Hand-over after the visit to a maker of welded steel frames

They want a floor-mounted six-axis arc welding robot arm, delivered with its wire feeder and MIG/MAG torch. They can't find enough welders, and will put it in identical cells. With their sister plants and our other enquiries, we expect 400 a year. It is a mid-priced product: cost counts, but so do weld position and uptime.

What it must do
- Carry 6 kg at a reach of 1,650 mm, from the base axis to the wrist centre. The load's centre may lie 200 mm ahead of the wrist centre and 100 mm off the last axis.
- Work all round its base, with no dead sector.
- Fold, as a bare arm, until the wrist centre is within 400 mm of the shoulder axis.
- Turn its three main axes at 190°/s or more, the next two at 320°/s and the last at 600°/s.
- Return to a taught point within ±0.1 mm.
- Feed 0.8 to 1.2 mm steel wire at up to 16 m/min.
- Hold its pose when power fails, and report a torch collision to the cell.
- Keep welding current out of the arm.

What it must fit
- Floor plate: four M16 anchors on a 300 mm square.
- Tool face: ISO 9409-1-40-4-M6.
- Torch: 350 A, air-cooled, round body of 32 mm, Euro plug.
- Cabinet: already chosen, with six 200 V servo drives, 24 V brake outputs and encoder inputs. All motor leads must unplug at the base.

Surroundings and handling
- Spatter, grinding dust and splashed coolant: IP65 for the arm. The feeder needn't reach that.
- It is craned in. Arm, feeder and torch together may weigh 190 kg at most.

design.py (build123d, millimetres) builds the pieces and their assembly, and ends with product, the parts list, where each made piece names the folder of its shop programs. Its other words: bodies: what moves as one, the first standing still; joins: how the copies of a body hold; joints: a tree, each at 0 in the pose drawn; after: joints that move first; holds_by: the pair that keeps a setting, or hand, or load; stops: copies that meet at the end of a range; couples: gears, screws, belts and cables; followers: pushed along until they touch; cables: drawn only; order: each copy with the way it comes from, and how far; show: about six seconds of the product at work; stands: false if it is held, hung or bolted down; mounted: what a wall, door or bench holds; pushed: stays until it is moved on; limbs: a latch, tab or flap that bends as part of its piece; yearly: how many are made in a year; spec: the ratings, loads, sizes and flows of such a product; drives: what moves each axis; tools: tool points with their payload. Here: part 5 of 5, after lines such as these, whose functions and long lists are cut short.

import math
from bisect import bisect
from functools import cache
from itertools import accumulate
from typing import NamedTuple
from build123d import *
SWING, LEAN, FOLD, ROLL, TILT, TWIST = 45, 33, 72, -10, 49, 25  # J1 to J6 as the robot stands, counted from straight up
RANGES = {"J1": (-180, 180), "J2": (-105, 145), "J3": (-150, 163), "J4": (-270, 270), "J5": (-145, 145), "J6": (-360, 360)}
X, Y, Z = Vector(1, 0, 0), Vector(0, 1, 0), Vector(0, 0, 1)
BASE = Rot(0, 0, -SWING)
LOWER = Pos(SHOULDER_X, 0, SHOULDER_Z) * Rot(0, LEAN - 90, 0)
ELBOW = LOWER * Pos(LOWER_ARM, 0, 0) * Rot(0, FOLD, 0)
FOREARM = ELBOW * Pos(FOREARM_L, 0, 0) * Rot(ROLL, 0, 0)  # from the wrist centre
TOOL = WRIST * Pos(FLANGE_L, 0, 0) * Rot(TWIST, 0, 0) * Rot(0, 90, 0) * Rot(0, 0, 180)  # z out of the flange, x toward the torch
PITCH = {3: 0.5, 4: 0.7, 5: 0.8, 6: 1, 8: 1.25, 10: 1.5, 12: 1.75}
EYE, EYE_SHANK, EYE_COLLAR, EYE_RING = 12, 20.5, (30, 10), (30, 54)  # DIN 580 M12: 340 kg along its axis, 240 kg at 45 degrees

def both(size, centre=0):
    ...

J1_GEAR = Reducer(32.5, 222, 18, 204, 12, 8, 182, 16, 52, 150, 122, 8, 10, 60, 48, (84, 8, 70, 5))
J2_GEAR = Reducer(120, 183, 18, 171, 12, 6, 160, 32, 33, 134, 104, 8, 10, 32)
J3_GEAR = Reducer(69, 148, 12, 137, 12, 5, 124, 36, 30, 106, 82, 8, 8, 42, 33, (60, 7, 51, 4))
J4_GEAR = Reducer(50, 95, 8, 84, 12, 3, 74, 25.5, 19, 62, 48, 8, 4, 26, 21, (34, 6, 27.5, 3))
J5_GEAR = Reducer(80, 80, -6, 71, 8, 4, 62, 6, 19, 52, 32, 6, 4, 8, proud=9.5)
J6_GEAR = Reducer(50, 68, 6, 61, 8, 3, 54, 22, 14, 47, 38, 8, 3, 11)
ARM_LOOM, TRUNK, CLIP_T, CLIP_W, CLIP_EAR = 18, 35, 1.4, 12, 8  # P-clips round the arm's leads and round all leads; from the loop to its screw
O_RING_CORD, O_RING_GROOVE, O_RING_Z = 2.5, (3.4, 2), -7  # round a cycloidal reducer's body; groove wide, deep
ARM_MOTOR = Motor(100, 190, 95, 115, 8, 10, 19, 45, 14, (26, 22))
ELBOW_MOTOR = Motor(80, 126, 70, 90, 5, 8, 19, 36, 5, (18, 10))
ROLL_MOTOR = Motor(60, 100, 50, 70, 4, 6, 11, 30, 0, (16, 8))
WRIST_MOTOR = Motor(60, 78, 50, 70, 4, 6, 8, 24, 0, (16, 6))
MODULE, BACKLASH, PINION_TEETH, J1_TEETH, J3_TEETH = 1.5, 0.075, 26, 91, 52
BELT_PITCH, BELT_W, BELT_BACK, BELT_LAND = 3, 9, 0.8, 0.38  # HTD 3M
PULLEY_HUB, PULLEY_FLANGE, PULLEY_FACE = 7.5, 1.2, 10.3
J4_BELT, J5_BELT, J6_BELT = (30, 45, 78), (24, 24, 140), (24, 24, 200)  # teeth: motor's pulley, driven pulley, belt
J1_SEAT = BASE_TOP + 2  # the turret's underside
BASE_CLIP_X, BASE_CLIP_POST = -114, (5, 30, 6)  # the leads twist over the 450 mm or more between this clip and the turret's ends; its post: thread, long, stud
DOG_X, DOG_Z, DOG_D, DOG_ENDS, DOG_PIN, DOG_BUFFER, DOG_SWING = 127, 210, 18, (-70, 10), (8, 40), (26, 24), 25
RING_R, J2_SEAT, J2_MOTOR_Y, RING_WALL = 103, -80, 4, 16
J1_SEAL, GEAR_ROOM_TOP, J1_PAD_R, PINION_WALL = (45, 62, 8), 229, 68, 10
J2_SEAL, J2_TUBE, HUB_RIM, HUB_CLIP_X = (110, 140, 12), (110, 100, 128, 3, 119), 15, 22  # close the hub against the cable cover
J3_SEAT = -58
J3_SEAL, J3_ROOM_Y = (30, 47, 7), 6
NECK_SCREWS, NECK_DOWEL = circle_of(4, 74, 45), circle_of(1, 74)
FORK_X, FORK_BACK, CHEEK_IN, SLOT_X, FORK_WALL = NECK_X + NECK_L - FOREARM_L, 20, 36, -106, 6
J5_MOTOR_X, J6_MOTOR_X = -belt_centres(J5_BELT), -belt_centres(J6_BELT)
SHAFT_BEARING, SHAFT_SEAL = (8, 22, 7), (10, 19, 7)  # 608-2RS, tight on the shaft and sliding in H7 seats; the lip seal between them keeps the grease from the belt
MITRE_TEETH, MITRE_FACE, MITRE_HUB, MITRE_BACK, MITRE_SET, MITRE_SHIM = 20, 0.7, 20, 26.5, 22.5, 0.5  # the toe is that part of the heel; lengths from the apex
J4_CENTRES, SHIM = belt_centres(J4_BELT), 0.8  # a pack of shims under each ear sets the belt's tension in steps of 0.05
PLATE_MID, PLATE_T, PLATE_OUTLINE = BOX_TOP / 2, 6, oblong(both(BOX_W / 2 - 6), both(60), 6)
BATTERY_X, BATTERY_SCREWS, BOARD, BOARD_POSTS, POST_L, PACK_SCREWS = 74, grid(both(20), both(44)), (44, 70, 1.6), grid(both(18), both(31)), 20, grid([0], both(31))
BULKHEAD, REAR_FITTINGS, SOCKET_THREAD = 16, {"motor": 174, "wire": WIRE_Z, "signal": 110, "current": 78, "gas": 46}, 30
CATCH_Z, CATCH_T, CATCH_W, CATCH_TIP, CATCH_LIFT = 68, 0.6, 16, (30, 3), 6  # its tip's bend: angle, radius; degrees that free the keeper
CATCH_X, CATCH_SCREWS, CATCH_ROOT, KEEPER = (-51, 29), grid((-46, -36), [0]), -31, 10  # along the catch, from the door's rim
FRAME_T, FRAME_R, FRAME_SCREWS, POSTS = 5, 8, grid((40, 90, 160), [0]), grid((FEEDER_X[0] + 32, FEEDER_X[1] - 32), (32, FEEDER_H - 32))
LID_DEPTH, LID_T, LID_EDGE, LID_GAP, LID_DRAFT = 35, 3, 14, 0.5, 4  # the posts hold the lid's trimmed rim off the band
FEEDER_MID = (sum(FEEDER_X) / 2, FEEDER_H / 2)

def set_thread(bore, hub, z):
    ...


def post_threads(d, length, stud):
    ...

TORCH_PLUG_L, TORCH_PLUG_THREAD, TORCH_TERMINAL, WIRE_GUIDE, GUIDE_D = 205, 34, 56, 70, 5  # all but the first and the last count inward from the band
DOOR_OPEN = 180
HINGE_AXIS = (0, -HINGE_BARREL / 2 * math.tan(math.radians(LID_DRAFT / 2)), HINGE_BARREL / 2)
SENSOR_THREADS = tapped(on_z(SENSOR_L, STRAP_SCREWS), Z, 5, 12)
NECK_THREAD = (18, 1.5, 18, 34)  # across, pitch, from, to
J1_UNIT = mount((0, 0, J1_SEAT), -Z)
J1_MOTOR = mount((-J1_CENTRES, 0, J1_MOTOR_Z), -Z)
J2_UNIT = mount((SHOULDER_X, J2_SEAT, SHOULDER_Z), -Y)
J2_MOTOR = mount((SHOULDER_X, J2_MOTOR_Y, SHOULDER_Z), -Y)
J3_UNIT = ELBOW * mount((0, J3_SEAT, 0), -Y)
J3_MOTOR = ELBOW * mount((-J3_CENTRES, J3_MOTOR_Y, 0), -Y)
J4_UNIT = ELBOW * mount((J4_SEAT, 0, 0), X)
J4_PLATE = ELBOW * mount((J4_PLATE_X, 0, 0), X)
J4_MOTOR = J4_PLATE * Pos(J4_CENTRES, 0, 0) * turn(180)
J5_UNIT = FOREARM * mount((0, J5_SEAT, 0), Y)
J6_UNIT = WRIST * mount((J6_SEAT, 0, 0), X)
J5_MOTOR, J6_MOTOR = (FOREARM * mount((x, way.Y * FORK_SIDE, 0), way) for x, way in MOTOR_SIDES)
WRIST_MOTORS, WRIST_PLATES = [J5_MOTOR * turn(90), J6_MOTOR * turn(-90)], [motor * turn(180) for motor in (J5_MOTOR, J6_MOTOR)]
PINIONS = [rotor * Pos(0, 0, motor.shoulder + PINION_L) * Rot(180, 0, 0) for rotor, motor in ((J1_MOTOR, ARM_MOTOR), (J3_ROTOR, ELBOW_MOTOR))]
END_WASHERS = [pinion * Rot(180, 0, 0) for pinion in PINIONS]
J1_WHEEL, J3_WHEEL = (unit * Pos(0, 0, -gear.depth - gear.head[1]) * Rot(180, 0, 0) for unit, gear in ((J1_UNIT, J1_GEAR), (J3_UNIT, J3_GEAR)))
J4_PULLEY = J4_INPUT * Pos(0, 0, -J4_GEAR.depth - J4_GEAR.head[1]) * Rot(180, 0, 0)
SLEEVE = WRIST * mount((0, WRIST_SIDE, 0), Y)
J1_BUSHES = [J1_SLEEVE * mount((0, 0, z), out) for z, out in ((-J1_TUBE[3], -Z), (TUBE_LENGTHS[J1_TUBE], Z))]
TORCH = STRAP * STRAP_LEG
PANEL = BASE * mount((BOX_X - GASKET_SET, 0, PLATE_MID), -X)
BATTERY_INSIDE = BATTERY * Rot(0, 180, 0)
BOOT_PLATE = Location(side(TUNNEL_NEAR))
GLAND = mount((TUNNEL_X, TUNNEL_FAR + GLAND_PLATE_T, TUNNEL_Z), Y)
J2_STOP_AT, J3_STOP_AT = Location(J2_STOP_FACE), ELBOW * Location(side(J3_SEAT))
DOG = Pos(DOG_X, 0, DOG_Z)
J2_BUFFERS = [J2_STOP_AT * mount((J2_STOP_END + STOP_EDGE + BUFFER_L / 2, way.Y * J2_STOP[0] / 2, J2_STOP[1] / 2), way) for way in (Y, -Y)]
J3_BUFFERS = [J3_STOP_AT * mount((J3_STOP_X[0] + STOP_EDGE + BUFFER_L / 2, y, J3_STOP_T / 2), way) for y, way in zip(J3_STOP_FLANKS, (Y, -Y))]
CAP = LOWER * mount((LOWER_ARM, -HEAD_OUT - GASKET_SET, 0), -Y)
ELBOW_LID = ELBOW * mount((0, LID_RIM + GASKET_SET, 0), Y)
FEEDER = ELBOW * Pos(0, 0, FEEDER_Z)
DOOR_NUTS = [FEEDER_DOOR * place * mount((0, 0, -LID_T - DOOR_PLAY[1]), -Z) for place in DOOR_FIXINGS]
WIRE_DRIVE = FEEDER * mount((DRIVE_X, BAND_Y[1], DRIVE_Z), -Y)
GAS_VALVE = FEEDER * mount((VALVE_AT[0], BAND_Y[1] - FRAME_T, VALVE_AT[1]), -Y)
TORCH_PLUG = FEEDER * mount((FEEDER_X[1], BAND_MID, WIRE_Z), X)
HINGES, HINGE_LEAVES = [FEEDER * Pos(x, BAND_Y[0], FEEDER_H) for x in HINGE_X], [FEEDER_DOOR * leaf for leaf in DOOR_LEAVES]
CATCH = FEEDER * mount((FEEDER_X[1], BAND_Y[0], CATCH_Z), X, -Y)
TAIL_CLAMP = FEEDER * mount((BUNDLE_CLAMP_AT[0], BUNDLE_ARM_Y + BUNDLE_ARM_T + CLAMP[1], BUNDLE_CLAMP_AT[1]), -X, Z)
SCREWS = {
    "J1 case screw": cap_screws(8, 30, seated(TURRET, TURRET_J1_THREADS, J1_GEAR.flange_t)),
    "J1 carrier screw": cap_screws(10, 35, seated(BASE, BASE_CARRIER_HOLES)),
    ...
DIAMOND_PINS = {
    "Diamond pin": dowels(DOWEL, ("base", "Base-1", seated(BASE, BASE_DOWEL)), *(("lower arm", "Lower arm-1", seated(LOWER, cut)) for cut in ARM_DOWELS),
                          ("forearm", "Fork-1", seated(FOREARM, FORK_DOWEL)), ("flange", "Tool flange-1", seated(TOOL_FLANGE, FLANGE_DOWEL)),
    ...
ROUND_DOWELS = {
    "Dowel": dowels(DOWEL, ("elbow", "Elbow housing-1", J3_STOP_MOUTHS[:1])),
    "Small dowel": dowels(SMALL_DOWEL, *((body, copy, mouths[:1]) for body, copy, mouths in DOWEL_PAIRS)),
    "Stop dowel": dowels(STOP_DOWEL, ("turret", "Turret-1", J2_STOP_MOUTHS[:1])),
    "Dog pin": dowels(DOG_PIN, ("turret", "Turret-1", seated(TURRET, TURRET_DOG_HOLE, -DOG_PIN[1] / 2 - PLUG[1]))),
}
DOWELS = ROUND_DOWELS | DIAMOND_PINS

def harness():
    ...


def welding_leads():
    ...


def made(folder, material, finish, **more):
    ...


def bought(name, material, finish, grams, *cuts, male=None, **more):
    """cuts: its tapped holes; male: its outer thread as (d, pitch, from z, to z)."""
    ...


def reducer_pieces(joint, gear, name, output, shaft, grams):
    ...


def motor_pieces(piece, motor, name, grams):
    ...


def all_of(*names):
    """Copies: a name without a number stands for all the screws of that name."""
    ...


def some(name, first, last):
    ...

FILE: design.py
def along(frame, direction=Z):
    return [round(v, 5) for v in (frame * Pos(direction)).position - frame.position]


def put(copies, frame=None, direction=Z, travel=60, **more):
    return {"put": all_of(*copies) if isinstance(copies, list) else all_of(copies), **({"from": along(frame, direction), "travel": travel} if frame else {}), **more}


def drive_in(*names, only=None):
    """The steps that drive screws in along their own axes."""
    steps = []
    for name in names:
        ways = {}
        for k, place in enumerate(SCREWS[name].places, 1):
            if only is None or k in only:
                ways.setdefault(tuple(v + 0.0 for v in along(place)), []).append(f"{name}-{k}")
        steps += [{"put": copies, "from": list(heading), "travel": SCREWS[name].length + 2} for heading, copies in ways.items()]
    return steps


def dowels_of(body):
    return [f"{name}-{k}" for name, (_, copies) in DOWELS.items() for k, (on, _, _) in enumerate(copies, 1) if on == body]


def press_in(piece):
    """The steps that press a piece's pins in, kind by kind, while it lies alone on the press."""
    steps = []
    for name, ((_, length), copies) in DOWELS.items():
        mine = {f"{name}-{k}": place for k, (_, copy, place) in enumerate(copies, 1) if copy == piece}
        if mine:
            steps.append(put(list(mine), next(iter(mine.values())), Z, length + 2))
    return steps


def fork_screw_steps():
    """Each screw is brought in through the J6 motor's window."""
    return [put(f"Fork screw-{k}", path=[along(FOREARM, move) for move in (X * 60, Vector(0, -y, -z), X * (J6_MOTOR_X - FORK_X - FORK_BACK - 46), Y * 90)])
            for k, (y, z) in enumerate(NECK_SCREWS, 1)]


def group(name, *steps):
    return {"group": name, "steps": [step for item in steps for step in (item if isinstance(item, list) else [item])]}


def hinge(name, on, moves, frame, axis=Z, stands=None):
    joint = {"name": name, "type": "hinge", "on": on, "moves": moves, "at": [round(v, 4) for v in frame.position], "axis": along(frame, axis)}
    return joint | ({"range": [end - stands for end in RANGES[name]]} if name in RANGES else {})


def reducer_couple(joint, follows, ratio, *between):
    return {"follows": follows, "drive": joint, "ratio": ratio, "between": list(between), "unit": True}


def drive(joint, motor, rated, peak, speed, **more):
    name, _, k = motor.rpartition("-")
    return {"joint": joint, "by": [motor, f"{name} rotor-{k}"], "rated": rated, "peak": peak, "speed": speed, "brake": True, **more}


def pinion_on(motor, rotor, k):
    return [put([motor, rotor]), put(f"Pinion-{k}", PINIONS[k - 1], -Z), put(f"End washer-{k}", END_WASHERS[k - 1]), *drive_in("End screw", only=[k])]


def wrist_motor_steps(k):
    """The endless belt goes on with the driven pulley while the motor can still slide; its plate is screwed down when the belt is tight."""
    frame, joint, four = WRIST_PLATES[k - 1], f"J{k + 4}", range(4 * k - 3, 4 * k + 1)
    return [group(f"{joint} motor", put(f"Wrist motor plate-{k}"), put([f"Wrist motor-{k}", f"Wrist motor rotor-{k}"], frame, -Z), drive_in("Wrist motor screw", only=four),
                  put(f"Wrist pulley-{2 * k - 1}", frame), drive_in("Pulley set screw", only=[2 * k - 1])),
            put(f"Tension block-{k}", frame), *drive_in("Block screw", only=[2 * k - 1, 2 * k]), put(f"@{joint} motor", frame, Z, 110), put(f"Wrist pulley-{2 * k}", frame),
            put(f"{joint} belt-1", in_place="wound"), *drive_in("Pulley set screw", only=[2 * k]), *drive_in("Tension screw", only=[k]), *drive_in("Motor plate screw", only=four),
            put(f"Side cover gasket-{k}", frame), put(f"Side cover-{k}", frame), *drive_in("Side cover screw", only=range(6 * k - 5, 6 * k + 1))]


def unit(joint, output):
    return [f"{joint} reducer case-1", f"{joint} reducer {output}-1", f"{joint} reducer input-1"]


ORANGE, BLACK = "#f4772b paint", "#23252b paint"
IRON, CAST_ALUMINIUM, ALUMINIUM, SHEET_ALUMINIUM = "ductile iron", "aluminium A356", "aluminium 6061-T6", "aluminium 5052-H32"
STEEL, GEAR_STEEL, SHEET_STEEL, GASKET_RUBBER = "steel C45", "alloy steel 42CrMo4", "mild steel S235", "rubber NBR"
TORCH_NAME, NECK_NAME = "air-cooled robot MIG torch 350 A, body with cable", "torch neck 22 degrees, with gas nozzle and contact tip"
DRIVE_NAME = "wire drive unit with 24 V 60 W gear motor and encoder, insulated from its flange, wire 0.8 to 1.2"
TORCH_COPIES = ["Torch handle-1", "Torch body-1", "Torch neck-1", "Torch nozzle-1"]

product = {
    "name": "Six-axis arc welding robot",
    "yearly": 400,
    # All screws and plugs are set with sealing thread locker, and machined joints without a drawn seal are closed with liquid gasket
    "pieces": {
        **{name: made(name.lower().replace(" ", "_"), material, finish) for material, finish, names in (
            (IRON, ORANGE, ["Base", "Turret"]),
            (CAST_ALUMINIUM, ORANGE, ["Lower arm", "Elbow housing", "Forearm extension", "Fork", "Wrist body", "Elbow cap", "Cable cover", "Elbow cover", "Side cover"]),
            (ALUMINIUM, ORANGE, ["Feeder riser", "J4 bearing housing"]),
            (ALUMINIUM, BLACK, ["Tail clamp"]),
            (ALUMINIUM, "aluminium", ["J1 cable tube", "J2 cable tube", "J3 cable tube", "J4 hub", "J4 motor plate", "Tension block", "Bundle clamp", "Torch collar", "J3 stop", "Socket block"]),
            (STEEL, "zinc steel", ["J2 stop"]),
            (GEAR_STEEL, "blackened steel", ["J1 stop dog"]),
            (GEAR_STEEL, "bright steel", ["Pinion", "J1 centre gear", "J3 centre gear"]),
            (STEEL, "blackened steel", ["End washer", "Bearing sleeve", "Cross shaft", "Tool flange"]),
            (SHEET_STEEL, "zinc steel", ["Connector plate", "Battery cover", "Wrist motor plate", "Torch strap"]),
            (SHEET_STEEL, BLACK, ["Feeder band", "Bundle arm"]),
            (SHEET_STEEL, ORANGE, ["Gland plate"]),
            (SHEET_ALUMINIUM, ORANGE, ["Cable cover plate", "Feeder plate"]),
            (SHEET_ALUMINIUM, "aluminium", ["Feeder frame"]),
            (GASKET_RUBBER, "black rubber", ["Connector gasket", "Battery gasket", "Elbow cap gasket", "Elbow cover gasket", "J2 buffer", "J3 buffer"]),
            ("foam", "black rubber", ["Cable cover gasket", "Side cover gasket"]),
            ("PTFE", "white plastic", ["J4 cable tube"]),
            ("stainless spring steel 301", "stainless steel", ["Lid catch"]),
            ("phenolic laminate", "#d9d6cc plastic", ["Torch adapter"]),
            ("ABS V0", "#23252b plastic", ["Feeder lid", "Feeder door"]),
            ("FR4", "green plastic", ["Battery board"])) for name in names},
        **reducer_pieces("J1", J1_GEAR, "hollow cycloidal reducer, size 50, 32.5 to 1, 490 N m, with angular contact bearings", "carrier", "input", (6400, 7200, 1000)),
        **reducer_pieces("J2", J2_GEAR, "two-stage cycloidal reducer, size 60, 120 to 1, 600 N m, with angular contact bearings", "carrier", "input gear", (3900, 4600, 450)),
        **reducer_pieces("J3", J3_GEAR, "hollow cycloidal reducer, size 140, 69 to 1, 200 N m, with roller bearings", "carrier", "input", (1900, 2700, 400)),
        **reducer_pieces("J4", J4_GEAR, "hollow shaft strain wave reducer, size 20, 50 to 1, 25 N m, with crossed roller bearing", "output", "input", (940, 280, 120)),
        **reducer_pieces("J5", J5_GEAR, "strain wave reducer, flat unit 20, 80 to 1, 24 N m, with crossed roller bearing", "output", "input", (375, 250, 16)),
        **reducer_pieces("J6", J6_GEAR, "strain wave reducer, flat unit 17, 50 to 1, 11 N m, with crossed roller bearing", "output", "input", (330, 140, 30)),
        **motor_pieces("Arm motor", ARM_MOTOR, "2 kW, 6.4 N m, 5000 rpm", (5000, 1600)),
        **motor_pieces("J3 motor", ELBOW_MOTOR, "750 W, 2.4 N m, 5000 rpm", (2300, 650)),
        **motor_pieces("J4 motor", ROLL_MOTOR, "200 W, 0.64 N m, 5000 rpm", (950, 250)),
        **motor_pieces("Wrist motor", WRIST_MOTOR, "100 W flat, 0.32 N m, 6000 rpm", (620, 170)),
        **{f"{joint} belt": bought(f"timing belt HTD 3M, 9 wide, endless, {belt[2] * BELT_PITCH} long", "rubber", "black rubber", belt[2] / 17, flexible=True)
           for joint, belt in (("J4", J4_BELT), ("J5", J5_BELT), ("J6", J6_BELT))},
        **{name: bought(f"timing pulley HTD 3M, {belt[0]} teeth, 9 mm belt, bore {bore}", "aluminium 6061", "aluminium", grams, set_thread(bore, 2 * bore, PULLEY_HUB / 2))
           for name, belt, bore, grams in (("J4 motor pulley", J4_BELT, ROLL_MOTOR.shaft_d, 24), ("Wrist pulley", J5_BELT, WRIST_MOTOR.shaft_d, 14))},
        "J4 pulley": bought(f"timing pulley HTD 3M, {J4_BELT[1]} teeth, 9 mm belt, flange mounting, bore {J4_GEAR.bore}", "aluminium 6061", "aluminium", 26),
        "Mitre gear": bought("hardened and ground mitre gear, module 1.5, 20 teeth, bore 8", "alloy steel", "bright steel", 45, set_thread(SHAFT_BEARING[0], MITRE_HUB, MITRE_SET)),
        **{f"Support bearing {ring}": bought("thin section bearing 60 x 78 x 10, radial, 11.4 kN, sealed", "bearing steel", "bright steel", 50) for ring in ("inner", "outer")},
        **{f"Shaft bearing {ring}": bought("sealed ball bearing 608-2RS, 8 x 22 x 7", "bearing steel", "bright steel", 6) for ring in ("inner", "outer")},
        **{f"{joint} lip seal": bought("rotary shaft seal {} x {} x {}, type A".format(*size), "rubber NBR", "black rubber", size[0] * size[2] / 14)
           for joint, size in (("J1", J1_SEAL), ("J2", J2_SEAL), ("J3", J3_SEAL), ("Cross shaft", SHAFT_SEAL))},
        **{f"{joint} O ring": bought(f"O-ring {gear.body_d - 2 * O_RING_GROOVE[1]} x {O_RING_CORD}", "rubber NBR", "black rubber", 3) for joint, gear in (("J1", J1_GEAR), ("J2", J2_GEAR), ("J3", J3_GEAR))},
        "Power socket": bought("heavy-duty bulkhead connector size 16B, two levers, clip-in crimp modules of 6 poles 40 A, 8 poles 16 A and 12 poles 10 A, with its gasket", "aluminium", "grey paint", 300),
        "Signal socket": bought("heavy-duty bulkhead connector size 10B, two levers, clip-in crimp modules of 42 poles, with its gasket", "aluminium", "grey paint", 190),
        "Battery pack": bought("lithium battery pack 3.6 V 4.8 Ah, two primary AA cells with fuse", "plastic", "blue plastic", 42),
        "Board post": bought("hexagon standoff M3 x 20 + 6, male and female", "brass", "brass", 4, *post_threads(3, POST_L, PLATE_T), male=(3, 0.5, 0, -PLATE_T)),
        "Short post": bought("hexagon standoff M4 x 35 + 5, male and female", "steel", "zinc steel", 10, *post_threads(4, LID_DEPTH, FRAME_T), male=(4, 0.7, 0, -FRAME_T)),
        "Clip post": bought("hexagon standoff M5 x 30 + 6, male and female", "steel", "zinc steel", 14, *post_threads(*BASE_CLIP_POST), male=(5, 0.8, 0, -BASE_CLIP_POST[2])),
        "Cable gland": bought("split cable entry gland with rubber insert for two cables of 11 and two of 5, IP66", "PA6", "black plastic", 35),
        "J1 cable bush": bought("slit cable bush with rounded lip, for a hole of 40", "PA6", "black plastic", 5),
        "J1 buffer": bought("polyurethane sleeve 18 x 26 x 24, 90 Shore A", "TPU", "black rubber", 8),
        **{name: bought(f"nylon P-clip {d} mm, 12 wide, M5", "PA6", "black plastic", d / 10) for name, d in (("Cable clip", ARM_LOOM), ("Base clip", TRUNK))},
        "Earth lug": bought("bare ring terminal 2.5 mm2, M4", "copper, tinned", "tin", 1.2),
        "Wrist plug": bought("keyed inline connector pair, 3 mm pitch, 6 poles, 250 V 5 A", "PA6", "black plastic", 4),
        "Eye bolt": bought("lifting eye bolt DIN 580 M12, 340 kg", "steel", ORANGE, 180, male=(EYE, PITCH[EYE], 0, -EYE_SHANK)),
        **{name: bought("cable tie 4.8 x 200", "PA6", "white plastic", 1, flexible=True) for name in ("Cable tie", "Torch cable tie")},
        "Belt shim": bought(f"shim ring pack 4 x 8 x {SHIM}, DIN 988, of rings 0.1, 0.15, 0.2 and 0.5 thick", "steel", "bright steel", 0.2),
        "Adapter washer": {"bought": "ISO7089 M6"},
        "Mitre shim": bought("shim ring 8 x 11 x 0.5", "steel", "bright steel", 0.2),
        "Pulley spacer": bought("spacer sleeve 8 x 11 x 4.5", "steel", "bright steel", 1.5),
        **{f"{joint} spacer": bought("spacer ring 60 x 65 x 1.9", "steel", "bright steel", 7) for joint in ("J4", "J5")},
        **{name: {"bought": "ISO2338 {}x{}".format(*dowel)} for name, (dowel, _) in ROUND_DOWELS.items()},
        **{name: bought(f"diamond locating pin {d} x {length}, hardened and ground, press-fit shank s6", "hardened steel", "bright steel", round(d * d * length / 200, 1))
           for name, ((d, length), _) in DIAMOND_PINS.items()},
        "Wire drive": bought(DRIVE_NAME, "aluminium", "grey paint", 2400),
        "Feed roll": bought(DRIVE_NAME, "hardened steel", "bright steel", 140),
        "Gas valve": bought("solenoid valve 24 V 6 W for shielding gas", "brass", "brass", 180),
        **{name: bought("torque hinge 36 x 42, 0.25 N m, for M3", "zinc", BLACK, 32) for name in ("Door hinge", "Door hinge leaf")},
        "Door nut": {"bought": "ISO10511 M3"},
        **{name: bought(kind, "brass", finish, 70, male=(BULKHEAD, 1.5, 0, -16)) for name, kind, finish in (
            ("Feeder connector", "circular connector M16, 7 poles, socket with plug", "chrome"), ("Conduit coupling", "wire conduit quick coupling M16, with insulating liner", "chrome"),
            ("Current terminal", "welding current bulkhead terminal 350 A, M16, insulated", "#c8324a plastic"), ("Gas inlet", "gas hose bulkhead fitting M16", "brass"))},
        "Fitting nut": bought("panel nut M16 x 1.5", "brass", "chrome", 8, male=(-BULKHEAD, 1.5, 0, 5)),
        "Torch connector": bought("Euro torch connector, socket with plug and strain relief", "PA6", "black plastic", 550, male=(SOCKET_THREAD, 1.5, 0, -TORCH_PLUG_THREAD)),
        "Torch connector nut": bought("panel nut M30 x 1.5", "brass", "brass", 20, male=(-SOCKET_THREAD, 1.5, 0, 5)),
        "Collision sensor": bought("torch collision sensor, 24 V break contact", "aluminium", "aluminium", 780, SENSOR_THREADS),
        "Torch handle": bought(TORCH_NAME, "PA6", "black plastic", 180),
        "Torch body": bought(TORCH_NAME, "brass", "chrome", 420, male=(-NECK_THREAD[0], *NECK_THREAD[1:])),
        "Torch neck": bought(NECK_NAME, "copper", "blackened steel", 260, male=NECK_THREAD),
        "Torch nozzle": bought(NECK_NAME, "copper", "copper", 110),
        **{name: {"bought": f"{screws.standard} M{screws.d}x{screws.length}"} for name, screws in SCREWS.items()},
    },
    "bodies": {
        "base": ["Base-1"],
        "turret": all_of("Turret-1", "J1 reducer case-1", "J1 O ring-1", "J1 lip seal-1", "Arm motor-1", "Arm motor-2", "J2 reducer case-1", "J2 O ring-1", "J2 stop-1", "Gland plate-1", "Cable gland-1",
                         "J2 buffer-1", "J2 buffer-2", "Eye bolt-2", "Eye bolt-3", *dowels_of("turret"), "Dog pin plug", "Gland screw",
                         "Cable cover plate-1", "J2 cable tube-1", "J2 tube screw", "Cable clip-1", "Clip screw-1", "Cable cover gasket-1", "Cable cover-1", "Cable tie-1",
                         *some("Grease plug", 1, 4), "J1 case screw", "J1 motor screw", "J2 case screw", "J2 motor screw", "J2 stop screw",
                         "Gland plate screw", "Cover plate screw", "Cable cover screw"),
        "lower arm": all_of("Lower arm-1", "J2 reducer carrier-1", "J3 reducer carrier-1", "J3 cable tube-1", "Elbow cap-1", "Eye bolt-1", *dowels_of("lower arm"), *some("Bundle clamp", 1, 4),
                            "J2 lip seal-1", "Elbow cap gasket-1", "Cable clip-2", "Clip screw-2", "Earth lug-2", "Earth screw-2",
                            *some("Cable tie", 2, 4), "J2 carrier screw", "J3 carrier screw", "J3 tube screw", "Cap screw", "Clamp screw"),
        "elbow": all_of("Elbow housing-1", "J3 reducer case-1", "J3 O ring-1", "J3 lip seal-1", "J3 motor-1", "J3 stop-1", "J4 motor plate-1", "Belt shim-1", "Belt shim-2", "J4 motor-1", "J4 belt-1",
                        "J4 reducer case-1", "Elbow cover gasket-1", "Elbow cover-1", *some("Wrist plug", 1, 4), *some("Grease plug", 5, 6), "J3 case screw", "J3 motor screw", "J3 stop screw", "J4 case screw", "J4 motor screw",
                        "J4 plate screw", "Elbow cover screw", "Feeder riser-1", "Feeder plate-1", "Feeder band-1", "Feeder frame-1", "Wire drive-1", "Gas valve-1", "Conduit coupling-1",
                        "Current terminal-1", "Gas inlet-1", "Torch connector-1", "Torch connector nut-1", "Bundle arm-1", "Feeder lid-1", *some("Short post", 1, 4),
                        "J3 buffer-1", "J3 buffer-2", *dowels_of("elbow"), "J4 bearing housing-1", "Support bearing outer-2", "J4 housing screw", "Socket block-1", "Socket block screw",
                        *some("Door hinge", 1, 3), "Hinge screw", *some("Torch cable tie", 1, 3),
                        "Lid catch-1", *some("Feeder connector", 1, 2), *some("Fitting nut", 1, 5), *some("Tail clamp", 1, 2), "Riser screw", "Band screw", "Frame screw", "Drive screw",
                        "Valve screw", "Feeder lid screw", "Catch screw", "Bundle arm screw", "Tail clamp screw"),
        "forearm": all_of("Fork-1", "Forearm extension-1", "J4 hub-1", "J4 reducer output-1", "J4 cable tube-1", "J5 reducer case-1", "Support bearing outer-1", "J5 belt-1", "J6 belt-1", "Support bearing inner-2", "J4 spacer-1", *dowels_of("forearm"),
                          *(f"{name}-{k}" for name in ("Wrist motor plate", "Tension block", "Wrist motor", "Side cover gasket", "Side cover") for k in (1, 2)), "J4 hub screw", "Access plug",
                          "Forearm screw", "Fork screw", "J5 case screw", "Wrist motor screw", "Motor plate screw", "Block screw", "Tension screw", "Side cover screw"),
        "wrist": all_of("Wrist body-1", "J5 reducer output-1", "Bearing sleeve-1", "Support bearing inner-1", "J5 spacer-1", *some("Shaft bearing outer", 1, 2), "J6 reducer case-1", "J5 output screw",
                        "Sleeve screw", "J6 case screw", "Cross shaft lip seal-1", "Wrist grease plug", *dowels_of("wrist")),
        "flange": all_of("Tool flange-1", "J6 reducer output-1", *dowels_of("flange"), "Torch adapter-1", *some("Adapter washer", 1, 4), "Collision sensor-1", "Torch strap-1", "Torch collar-1", *TORCH_COPIES, "Flange screw",
                         "Adapter screw", "Sensor screw", "Strap screw", "Collar screw", "Pinch screw"),
        "J1 input": all_of("J1 reducer input-1", "J1 centre gear-1", "J1 gear screw"),
        "J1 rotor": ["Arm motor rotor-1", "Pinion-1", "End washer-1", "End screw-1"],
        "J2 rotor": ["Arm motor rotor-2", "J2 reducer input gear-1", "J2 end screw-1"],
        "J3 input": all_of("J3 reducer input-1", "J3 centre gear-1", "J3 gear screw"),
        "J3 rotor": ["J3 motor rotor-1", "Pinion-2", "End washer-2", "End screw-2"],
        "J4 input": all_of("J4 reducer input-1", "J4 pulley-1", "J4 pulley screw"),
        "J4 rotor": all_of("J4 motor rotor-1", "J4 motor pulley-1", "J4 set screw"),
        "J5 input": ["J5 reducer input-1", "Wrist pulley-2", "Pulley set screw-2"],
        "J5 rotor": ["Wrist motor rotor-1", "Wrist pulley-1", "Pulley set screw-1"],
        "J6 input": ["J6 reducer input-1", "Mitre shim-2", "Mitre gear-2", "Mitre set screw-2"],
        "cross shaft": ["Cross shaft-1", "Mitre shim-1", "Pulley spacer-1", "Mitre gear-1", "Mitre set screw-1", "Wrist pulley-4", "Pulley set screw-4", *some("Shaft bearing inner", 1, 2)],
        "J6 rotor": ["Wrist motor rotor-2", "Wrist pulley-3", "Pulley set screw-3"],
        "feed roll": ["Feed roll-1"],
        "stop dog": ["J1 stop dog-1", "J1 buffer-1"],
        "feeder door": all_of("Feeder door-1", *some("Door hinge leaf", 1, 3), *some("Door nut", 1, 7), "Door screw", "Keeper screw"),
    },
    "joins": [["J1 lip seal-1", "Turret-1", "press"], ["J2 lip seal-1", "Lower arm-1", "press"], ["J3 lip seal-1", "Elbow housing-1", "press"], ["Cross shaft lip seal-1", "Bearing sleeve-1", "press"],
              ["Support bearing inner-1", "Bearing sleeve-1", "press"], ["Support bearing inner-2", "J4 hub-1", "press"], ["Torch body-1", "Torch collar-1", "clamp"], ["J1 buffer-1", "J1 stop dog-1", "glue"],
              *([f"{name}-{k}", on, how] for k in (1, 2) for name, on, how in (("Shaft bearing inner", "Cross shaft-1", "press"), ("J1 cable bush", "J1 cable tube-1", "press"),
                                                                              ("J2 buffer", "J2 stop-1", "glue"), ("J3 buffer", "J3 stop-1", "glue"))),
              *([f"{name}-{k}", copy, "press"] for name, (_, copies) in DOWELS.items() for k, (_, copy, _) in enumerate(copies, 1))],
    # The ranges are the bare arm's; with feeder and torch fitted, the controller narrows those of J3 to J6
    "joints": [
        hinge("J1", "base", "turret", Pos(0, 0, J1_SEAT), Z, SWING), hinge("J2", "turret", "lower arm", LOWER * Pos(0, J2_SEAT, 0), Y, LEAN),
        hinge("J3", "lower arm", "elbow", ELBOW * Pos(0, J3_SEAT, 0), Y, FOLD), hinge("J4", "elbow", "forearm", J4_UNIT, Z, ROLL),
        hinge("J5", "forearm", "wrist", FOREARM, Y, TILT), hinge("J6", "wrist", "flange", J6_UNIT, Z, TWIST),
        hinge("J1 input", "turret", "J1 input", J1_WHEEL), hinge("J1 rotor", "turret", "J1 rotor", J1_MOTOR, -Z), hinge("J2 rotor", "turret", "J2 rotor", J2_MOTOR, -Z),
        hinge("J3 input", "elbow", "J3 input", J3_WHEEL), hinge("J3 rotor", "elbow", "J3 rotor", J3_MOTOR, -Z),
        hinge("J4 input", "elbow", "J4 input", J4_UNIT), hinge("J4 rotor", "elbow", "J4 rotor", J4_MOTOR),
        hinge("J5 input", "forearm", "J5 input", J5_UNIT), hinge("J5 rotor", "forearm", "J5 rotor", J5_MOTOR, -Z),
        hinge("J6 input", "wrist", "J6 input", J6_UNIT), hinge("cross shaft", "wrist", "cross shaft", SLEEVE), hinge("J6 rotor", "forearm", "J6 rotor", J6_MOTOR),
        hinge("wire feed", "elbow", "feed roll", WIRE_DRIVE, -Z),
        hinge("stop dog", "turret", "stop dog", DOG, X) | {"range": list(both(DOG_SWING))},
        hinge("feeder door", "elbow", "feeder door", HINGES[1] * Pos(HINGE_AXIS), -X) | {"range": [0, DOOR_OPEN], "after": {"door catch": CATCH_LIFT}, "holds_by": ["Door hinge-2", "Door hinge leaf-2"]},
    ],
    "limbs": [{"name": "door catch", "of": "Lid catch-1", "box": [[CATCH_ROOT, -CATCH_W, -1], [CATCH_X[1], CATCH_W, 10]],
               "at": [round(v, 4) for v in (CATCH * Pos(CATCH_ROOT, 0, 0)).position], "axis": along(CATCH, -Y), "range": [0, CATCH_LIFT]}],
    "stops": [*({"joint": "stop dog", "at": end, "between": ["J1 stop dog-1", "Turret-1"]} for end in both(DOG_SWING)),
              {"joint": "feeder door", "at": 0, "between": ["Feeder door-1", "Feeder band-1"]}],
    "followers": [{"joint": "stop dog", "between": ["J1 buffer-1", "Base-1"], "pushed": True}],
    "couples": [
        reducer_couple("J1", "J1 input", J1_GEAR.ratio, "J1 reducer input-1", "J1 reducer carrier-1"),
        {"follows": "J1 rotor", "drive": "J1 input", "ratio": -J1_TEETH / PINION_TEETH, "between": ["Pinion-1", "J1 centre gear-1"]},
        reducer_couple("J2", "J2 rotor", J2_GEAR.ratio, "J2 reducer input gear-1", "J2 reducer carrier-1"),
        reducer_couple("J3", "J3 input", J3_GEAR.ratio, "J3 reducer input-1", "J3 reducer carrier-1"),
        {"follows": "J3 rotor", "drive": "J3 input", "ratio": -J3_TEETH / PINION_TEETH, "between": ["Pinion-2", "J3 centre gear-1"]},
        reducer_couple("J4", "J4 input", -J4_GEAR.ratio, "J4 reducer input-1", "J4 reducer output-1"),
        {"follows": "J4 rotor", "drive": "J4 input", "between": ["J4 motor pulley-1", "J4 pulley-1"], "belt": "J4 belt-1"},
        reducer_couple("J5", "J5 input", -J5_GEAR.ratio, "J5 reducer input-1", "J5 reducer output-1"),
        {"follows": "J5 rotor", "drive": "J5 input", "between": ["Wrist pulley-1", "Wrist pulley-2"], "belt": "J5 belt-1"},
        reducer_couple("J6", "J6 input", -J6_GEAR.ratio, "J6 reducer input-1", "J6 reducer output-1"),
        {"follows": "cross shaft", "drive": "J6 input", "ratio": -1, "between": ["Mitre gear-1", "Mitre gear-2"]},
        {"follows": "J6 rotor", "drive": "cross shaft", "between": ["Wrist pulley-3", "Wrist pulley-4"], "belt": "J6 belt-1"},
    ],
    # At each joint the lesser of the reducer's rating and the motor's torque through the gearing, at 80% (cycloidal) or 70% (strain wave).
    "drives": [drive("J1", "Arm motor-1", 490, 1225, 250), drive("J2", "Arm motor-2", 600, 1500, 250), drive("J3", "J3 motor-1", 200, 500, 215),
               drive("J4", "J4 motor-1", 25, 56, 365), drive("J5", "Wrist motor-1", 17, 51, 380), drive("J6", "Wrist motor-2", 10, 23, 700, **{"with": "J5"}),
               {"joint": "wire feed", "by": ["Wire drive-1", "Feed roll-1"], "rated": 3, "peak": 6, "speed": 860}],
    "tools": [{"on": "Tool flange-1", "at": [round(v, 2) for v in TOOL.position], "payload_kg": 6}],
    # Supply: the cabinet's six 200 V drives, 24 V brake outputs and 5 V encoder inputs, through the two sockets; its stop circuit cuts the drives and drops the brakes.
    # Power socket, black cables, three phases, earth and brake pair. J1 and J2: 11 A, 33 A peak, brake 0.8 A; poles of 40 A, cables of 11 with 4 x 1.5 and 2 x 0.5 mm2.
    # J3: 3.8 A, 12 A peak, brake 0.4 A; poles of 16 A, cable of 7 with 4 x 0.75 and 2 x 0.25 mm2. J4: 1.4 A, 5 A peak, 0.4 A; poles of 16 A, cable of 5 with 6 x 0.25 mm2.
    # J5 and J6: 1.1 A, 4 A peak, 0.3 A; poles of 10 A, cables as for J4. The six brake feeds take the other poles of 10 A, and their returns the last two of 16 A.
    # Signal socket, green cables, 5 V 0.1 A, serial pair and battery pair: the six encoders. Battery pack 3.6 V 0.3 mA: through the battery board to the signal socket.
    # Earth: from the power socket to a screw in the base and to each motor's frame, and on from the J3 motor to a screw in the lower arm.
    # The ties that hold the leads in the elbow and the fork are left undrawn
    # Welder, through the outer bundle: 350 A to the current terminal and the torch; 24 V 3 A to the wire drive; 24 V 0.25 A to the gas valve and to the collision sensor,
    # whose lead is tied to the torch cable; shielding gas through the valve to the torch. The blue conduit brings the wire from the cell's spool.
    "cables": harness() + welding_leads(),
    "order": group(
        "robot",
        put("Base-1"), press_in("Base-1"), drive_in("Deck plug"), put("Earth lug-1", BASE, -Z, 120), drive_in("Earth screw", only=[1]),
        group("J1 reducer", put(unit("J1", "carrier")), put("J1 O ring-1", in_place="opened"), put("J1 centre gear-1", J1_WHEEL), drive_in("J1 gear screw")),
        group("stop dog", put("J1 stop dog-1"), put("J1 buffer-1", DOG, -Z)),
        group("turret", put("Turret-1"), put("@stop dog", DOG, -Z), press_in("Turret-1"), drive_in("Dog pin plug"), put(["Eye bolt-2", "Eye bolt-3"], DOG, Z, 24),
              put("J1 lip seal-1", J1_UNIT, Z, 70), put("@J1 reducer", J1_UNIT), drive_in("J1 case screw")),
        group("J1 cable tube", put("J1 cable tube-1"), *(put(f"J1 cable bush-{k}", place) for k, place in enumerate(J1_BUSHES, 1))),
        put("@turret", BASE, Z, 80), drive_in("J1 carrier screw"), put("@J1 cable tube", BASE, -Z, 260), drive_in("J1 tube screw"),
        put("Clip post-1", BASE, -Z, 120), put("Base clip-1", BASE, -Z, 120), drive_in("Clip screw", only=[3]),
        group("J1 motor", pinion_on("Arm motor-1", "Arm motor rotor-1", 1)), put("@J1 motor", BASE), drive_in("J1 motor screw"),
        group("J2 reducer", put(["J2 reducer case-1", "J2 reducer carrier-1"]), put("J2 O ring-1", in_place="opened")), put("@J2 reducer", J2_UNIT, Z, 100), drive_in("J2 case screw"),
        *(group(f"{joint} stop", put(f"{joint} stop-1"), *(put(f"{joint} buffer-{k}", place) for k, place in enumerate(places, 1))) for joint, places in (("J2", J2_BUFFERS), ("J3", J3_BUFFERS))),
        group("J2 motor", put(["Arm motor-2", "Arm motor rotor-2"]), put("J2 reducer input gear-1", J2_UNIT), drive_in("J2 end screw")),
        put("@J2 motor", J2_UNIT, -Z, 130), drive_in("J2 motor screw"), put("@J2 stop", J2_STOP_AT), drive_in("J2 stop screw"),
        *(drive_in("Grease plug", only=[k]) for k in range(1, 5)),
        group("lower arm", put("Lower arm-1"), press_in("Lower arm-1"), put("Eye bolt-1", LOWER)), put("@lower arm", LOWER, -Y), drive_in("J2 carrier screw"),
        put("Cable clip-2", LOWER, -Y, 100), drive_in("Clip screw", only=[2]), put("J2 lip seal-1", LOWER, -Y),
        group("J3 reducer", put(unit("J3", "carrier")), put("J3 O ring-1", in_place="opened"), put("J3 centre gear-1", J3_WHEEL), drive_in("J3 gear screw")),
        group("J3 motor", pinion_on("J3 motor-1", "J3 motor rotor-1", 2)),
        group("J4 reducer", put(unit("J4", "output")), put("J4 pulley-1", J4_PULLEY), drive_in("J4 pulley screw")),
        group("J4 motor", put("J4 motor plate-1"), put(["J4 motor-1", "J4 motor rotor-1"], J4_PLATE, -Z), drive_in("J4 motor screw"), put("J4 motor pulley-1", J4_PLATE), drive_in("J4 set screw")),
        group("J4 hub", put("J4 hub-1"), press_in("J4 hub-1")),
        group("elbow", put("Elbow housing-1"), press_in("Elbow housing-1"), put("J3 lip seal-1", J3_UNIT, Z, 90), put("@J3 reducer", J3_UNIT, Z, 80), drive_in("J3 case screw"), put("@J3 motor", ELBOW, Y, 100),
              drive_in("J3 motor screw"), put("@J3 stop", J3_STOP_AT), drive_in("J3 stop screw"), drive_in("Grease plug", only=[5, 6]), put("@J4 reducer", ELBOW, X, 80), drive_in("J4 case screw"),
              put(some("Wrist plug", 1, 4), path=[along(ELBOW, 18 * Z), along(ELBOW, 80 * Y)]), put("@J4 motor", ELBOW, Y), put("J4 belt-1", in_place="wound"), put(["Belt shim-1", "Belt shim-2"], ELBOW, -X, 12), drive_in("J4 plate screw"),
              put("J4 cable tube-1", ELBOW, X, 90), put("@J4 hub", ELBOW, X), drive_in("J4 hub screw"),
              put("J4 bearing housing-1", ELBOW, X, 130), put(["Support bearing inner-2", "Support bearing outer-2"], ELBOW, X), drive_in("J4 housing screw")),
        put("@elbow", ELBOW, Y), drive_in("J3 carrier screw"), put("J3 cable tube-1", ELBOW, -Y, 180), drive_in("J3 tube screw"), put("Earth lug-2", LOWER, -Y), drive_in("Earth screw", only=[2]),
        group("cross shaft", put("Bearing sleeve-1"), put(["Support bearing inner-1", "Support bearing outer-1"], SLEEVE, -Z),
              put("Cross shaft lip seal-1", SLEEVE), put(["Shaft bearing inner-1", "Shaft bearing outer-1"], SLEEVE, -Z), put("Cross shaft-1", SLEEVE),
              put(["Shaft bearing inner-2", "Shaft bearing outer-2"], SLEEVE), put("Mitre shim-1", SLEEVE, -Z), put("Mitre gear-1", SLEEVE, -Z), drive_in("Mitre set screw", only=[1])),
        group("J6 reducer", put(unit("J6", "output")), put("Mitre shim-2", J6_UNIT, -Z), put("Mitre gear-2", J6_UNIT, -Z), drive_in("Mitre set screw", only=[2])),
        put("J4 spacer-1", ELBOW, X), put("Forearm extension-1", ELBOW, X, 130), drive_in("Forearm screw"),
        group("fork", put("Fork-1"), press_in("Fork-1")), put("@fork", ELBOW, X), fork_screw_steps(), drive_in("Access plug"),
        group("wrist body", put("Wrist body-1"), press_in("Wrist body-1"), drive_in("Wrist grease plug")), put("@wrist body", FOREARM, X, 110),
        put(unit("J5", "output"), FOREARM, -Y), drive_in("J5 case screw", "J5 output screw"), put("J5 spacer-1", SLEEVE), put("@cross shaft", SLEEVE), drive_in("Sleeve screw"),
        put("@J6 reducer", J6_UNIT), drive_in("J6 case screw"),
        group("tool flange", put("Tool flange-1"), press_in("Tool flange-1")), put("@tool flange", TOOL), drive_in("Flange screw"),
        put("Pulley spacer-1", SLEEVE), wrist_motor_steps(1), wrist_motor_steps(2),
        put("Elbow cover gasket-1", ELBOW_LID, Z, 100), put("Elbow cover-1", ELBOW_LID, Z, 100), drive_in("Elbow cover screw"), put("Elbow cap gasket-1", CAP), put("Elbow cap-1", CAP), drive_in("Cap screw"),
        put("Cable cover plate-1", BOOT_PLATE), put("J2 cable tube-1", BOOT_PLATE), drive_in("J2 tube screw", "Cover plate screw"), put("Cable clip-1", BOOT_PLATE), drive_in("Clip screw", only=[1]),
        put("Cable cover gasket-1", BOOT_PLATE), put("Cable cover-1", BOOT_PLATE), drive_in("Cable cover screw"),
        put("Gland plate-1", GLAND), drive_in("Gland plate screw"), put("Cable gland-1", GLAND), drive_in("Gland screw"),
        put("Connector gasket-1", PANEL), put("Connector plate-1", PANEL), drive_in("Connector plate screw"), put(["Power socket-1", "Signal socket-1"], PANEL), drive_in("Socket screw"),

        group("battery", put("Battery cover-1"), put("Battery pack-1", BATTERY_INSIDE), drive_in("Battery screw"), put(some("Board post", 1, 4), BATTERY_INSIDE),
              put("Battery board-1", BATTERY_INSIDE), drive_in("Board screw")),
        put("Battery gasket-1", PANEL), put("@battery", PANEL), drive_in("Battery cover screw"),
        put("Feeder riser-1", ELBOW), put("Feeder plate-1", ELBOW), drive_in("Riser screw"), put("Bundle arm-1", ELBOW), drive_in("Bundle arm screw"),
        group("feeder frame", put("Feeder frame-1"), put(["Wire drive-1", "Feed roll-1"], ELBOW, Y), drive_in("Drive screw"), put("Gas valve-1", GAS_VALVE), drive_in("Valve screw"),
              put("Socket block-1", ELBOW, -Y), drive_in("Socket block screw")),
        put("@feeder frame", ELBOW), drive_in("Frame screw"), put(some("Short post", 1, 4), ELBOW, Y),
        put("Feeder band-1", ELBOW, -Y, 130), drive_in("Band screw"),
        put([*some("Feeder connector", 1, 2), "Conduit coupling-1", "Current terminal-1", "Gas inlet-1"], ELBOW, -X, 20), put(some("Fitting nut", 1, 5), ELBOW, X, 16),
        put("Torch connector nut-1", path=[along(ELBOW, -3 * X), along(ELBOW, -80 * Y)]), put("Torch connector-1", ELBOW, X, 80),
        put("Feeder lid-1", ELBOW, Y), drive_in("Feeder lid screw"),
        group("feeder door", put("Feeder door-1"), *(put([f"Door hinge-{k}", f"Door hinge leaf-{k}"], ELBOW) for k in (1, 2, 3)), drive_in("Door screw", "Keeper screw"),
              put(some("Door nut", 1, 6), DOOR_NUTS[0], Z, 12), put("Door nut-7", DOOR_NUTS[-1], Z, 12)),
        put("@feeder door", ELBOW, -Y), drive_in("Hinge screw"), put("Lid catch-1", CATCH), drive_in("Catch screw"),
        put(["Bundle clamp-1", "Bundle clamp-3"], LOWER, -Y), put(["Bundle clamp-2", "Bundle clamp-4"], LOWER, -Y), drive_in("Clamp screw"),
        put("Tail clamp-1", ELBOW, Y), put("Tail clamp-2", ELBOW, Y), drive_in("Tail clamp screw"), put(some("Cable tie", 1, 4) + some("Torch cable tie", 1, 3), in_place="tied"),
        group("torch adapter", put("Torch adapter-1"), press_in("Torch adapter-1")), put("@torch adapter", TOOL), put(some("Adapter washer", 1, 4), TOOL), drive_in("Adapter screw"),
        put("Collision sensor-1", TOOL), drive_in("Sensor screw"), group("torch strap", put("Torch strap-1"), press_in("Torch strap-1")),
        group("torch holder", put("Torch collar-1"), press_in("Torch collar-1"), put("@torch strap", TORCH), drive_in("Collar screw"), put(TORCH_COPIES[:2], TORCH, -Z, 70), drive_in("Pinch screw")),
        put("@torch holder", TOOL), drive_in("Strap screw"),
        put(TORCH_COPIES[2:], TORCH, Z, 30),
    )["steps"],
    "show": [{"move": {"J1": -50, "J2": -25, "J3": 5, "J5": 25}, "seconds": 1.2},
             {"move": {"J1": -25, "J2": 6, "J3": 0, "J4": 35, "J5": 10, "J6": -60}, "seconds": 1},
             {"move": {"J1": 25, "J2": 6, "J3": 0, "J4": -35, "J5": 10, "J6": 60, "wire feed": 1440}, "seconds": 2.4, "steady": True},
             {"move": {"J1": 130, "J2": -30, "J3": 20, "J4": 0, "J5": -30, "J6": 0}, "seconds": 1.4},
             {"move": {"J1": 0, "J2": 0, "J3": 0, "J5": 0}, "seconds": 1.4}],
    # IP65 holds for the arm with its sole sealed to the floor plate, and not for the feeder
    "spec": {"grams": 162000, "volts": 200, "ip": 65, "mates": [["Tool flange-1", "PCD 40"], ["Base-1", "holes 300"]],
             "loads": [{"on": copy, "newtons": newtons, "way": along(ELBOW, heading), "at": [round(v, 2) for v in frame.position]} for copy, newtons, heading, frame in (
                 ("Feeder plate-1", 100, -Z, FEEDER * Pos(FEEDER_MID[0], 0, 0)), ("Tail clamp-1", 150, -Y, TAIL_CLAMP), ("Torch connector-1", 100, -Z, TORCH_PLUG * Pos(0, 0, TORCH_PLUG_L)))]},
    "stands": False,
    "mounted": ["Base-1"],
}
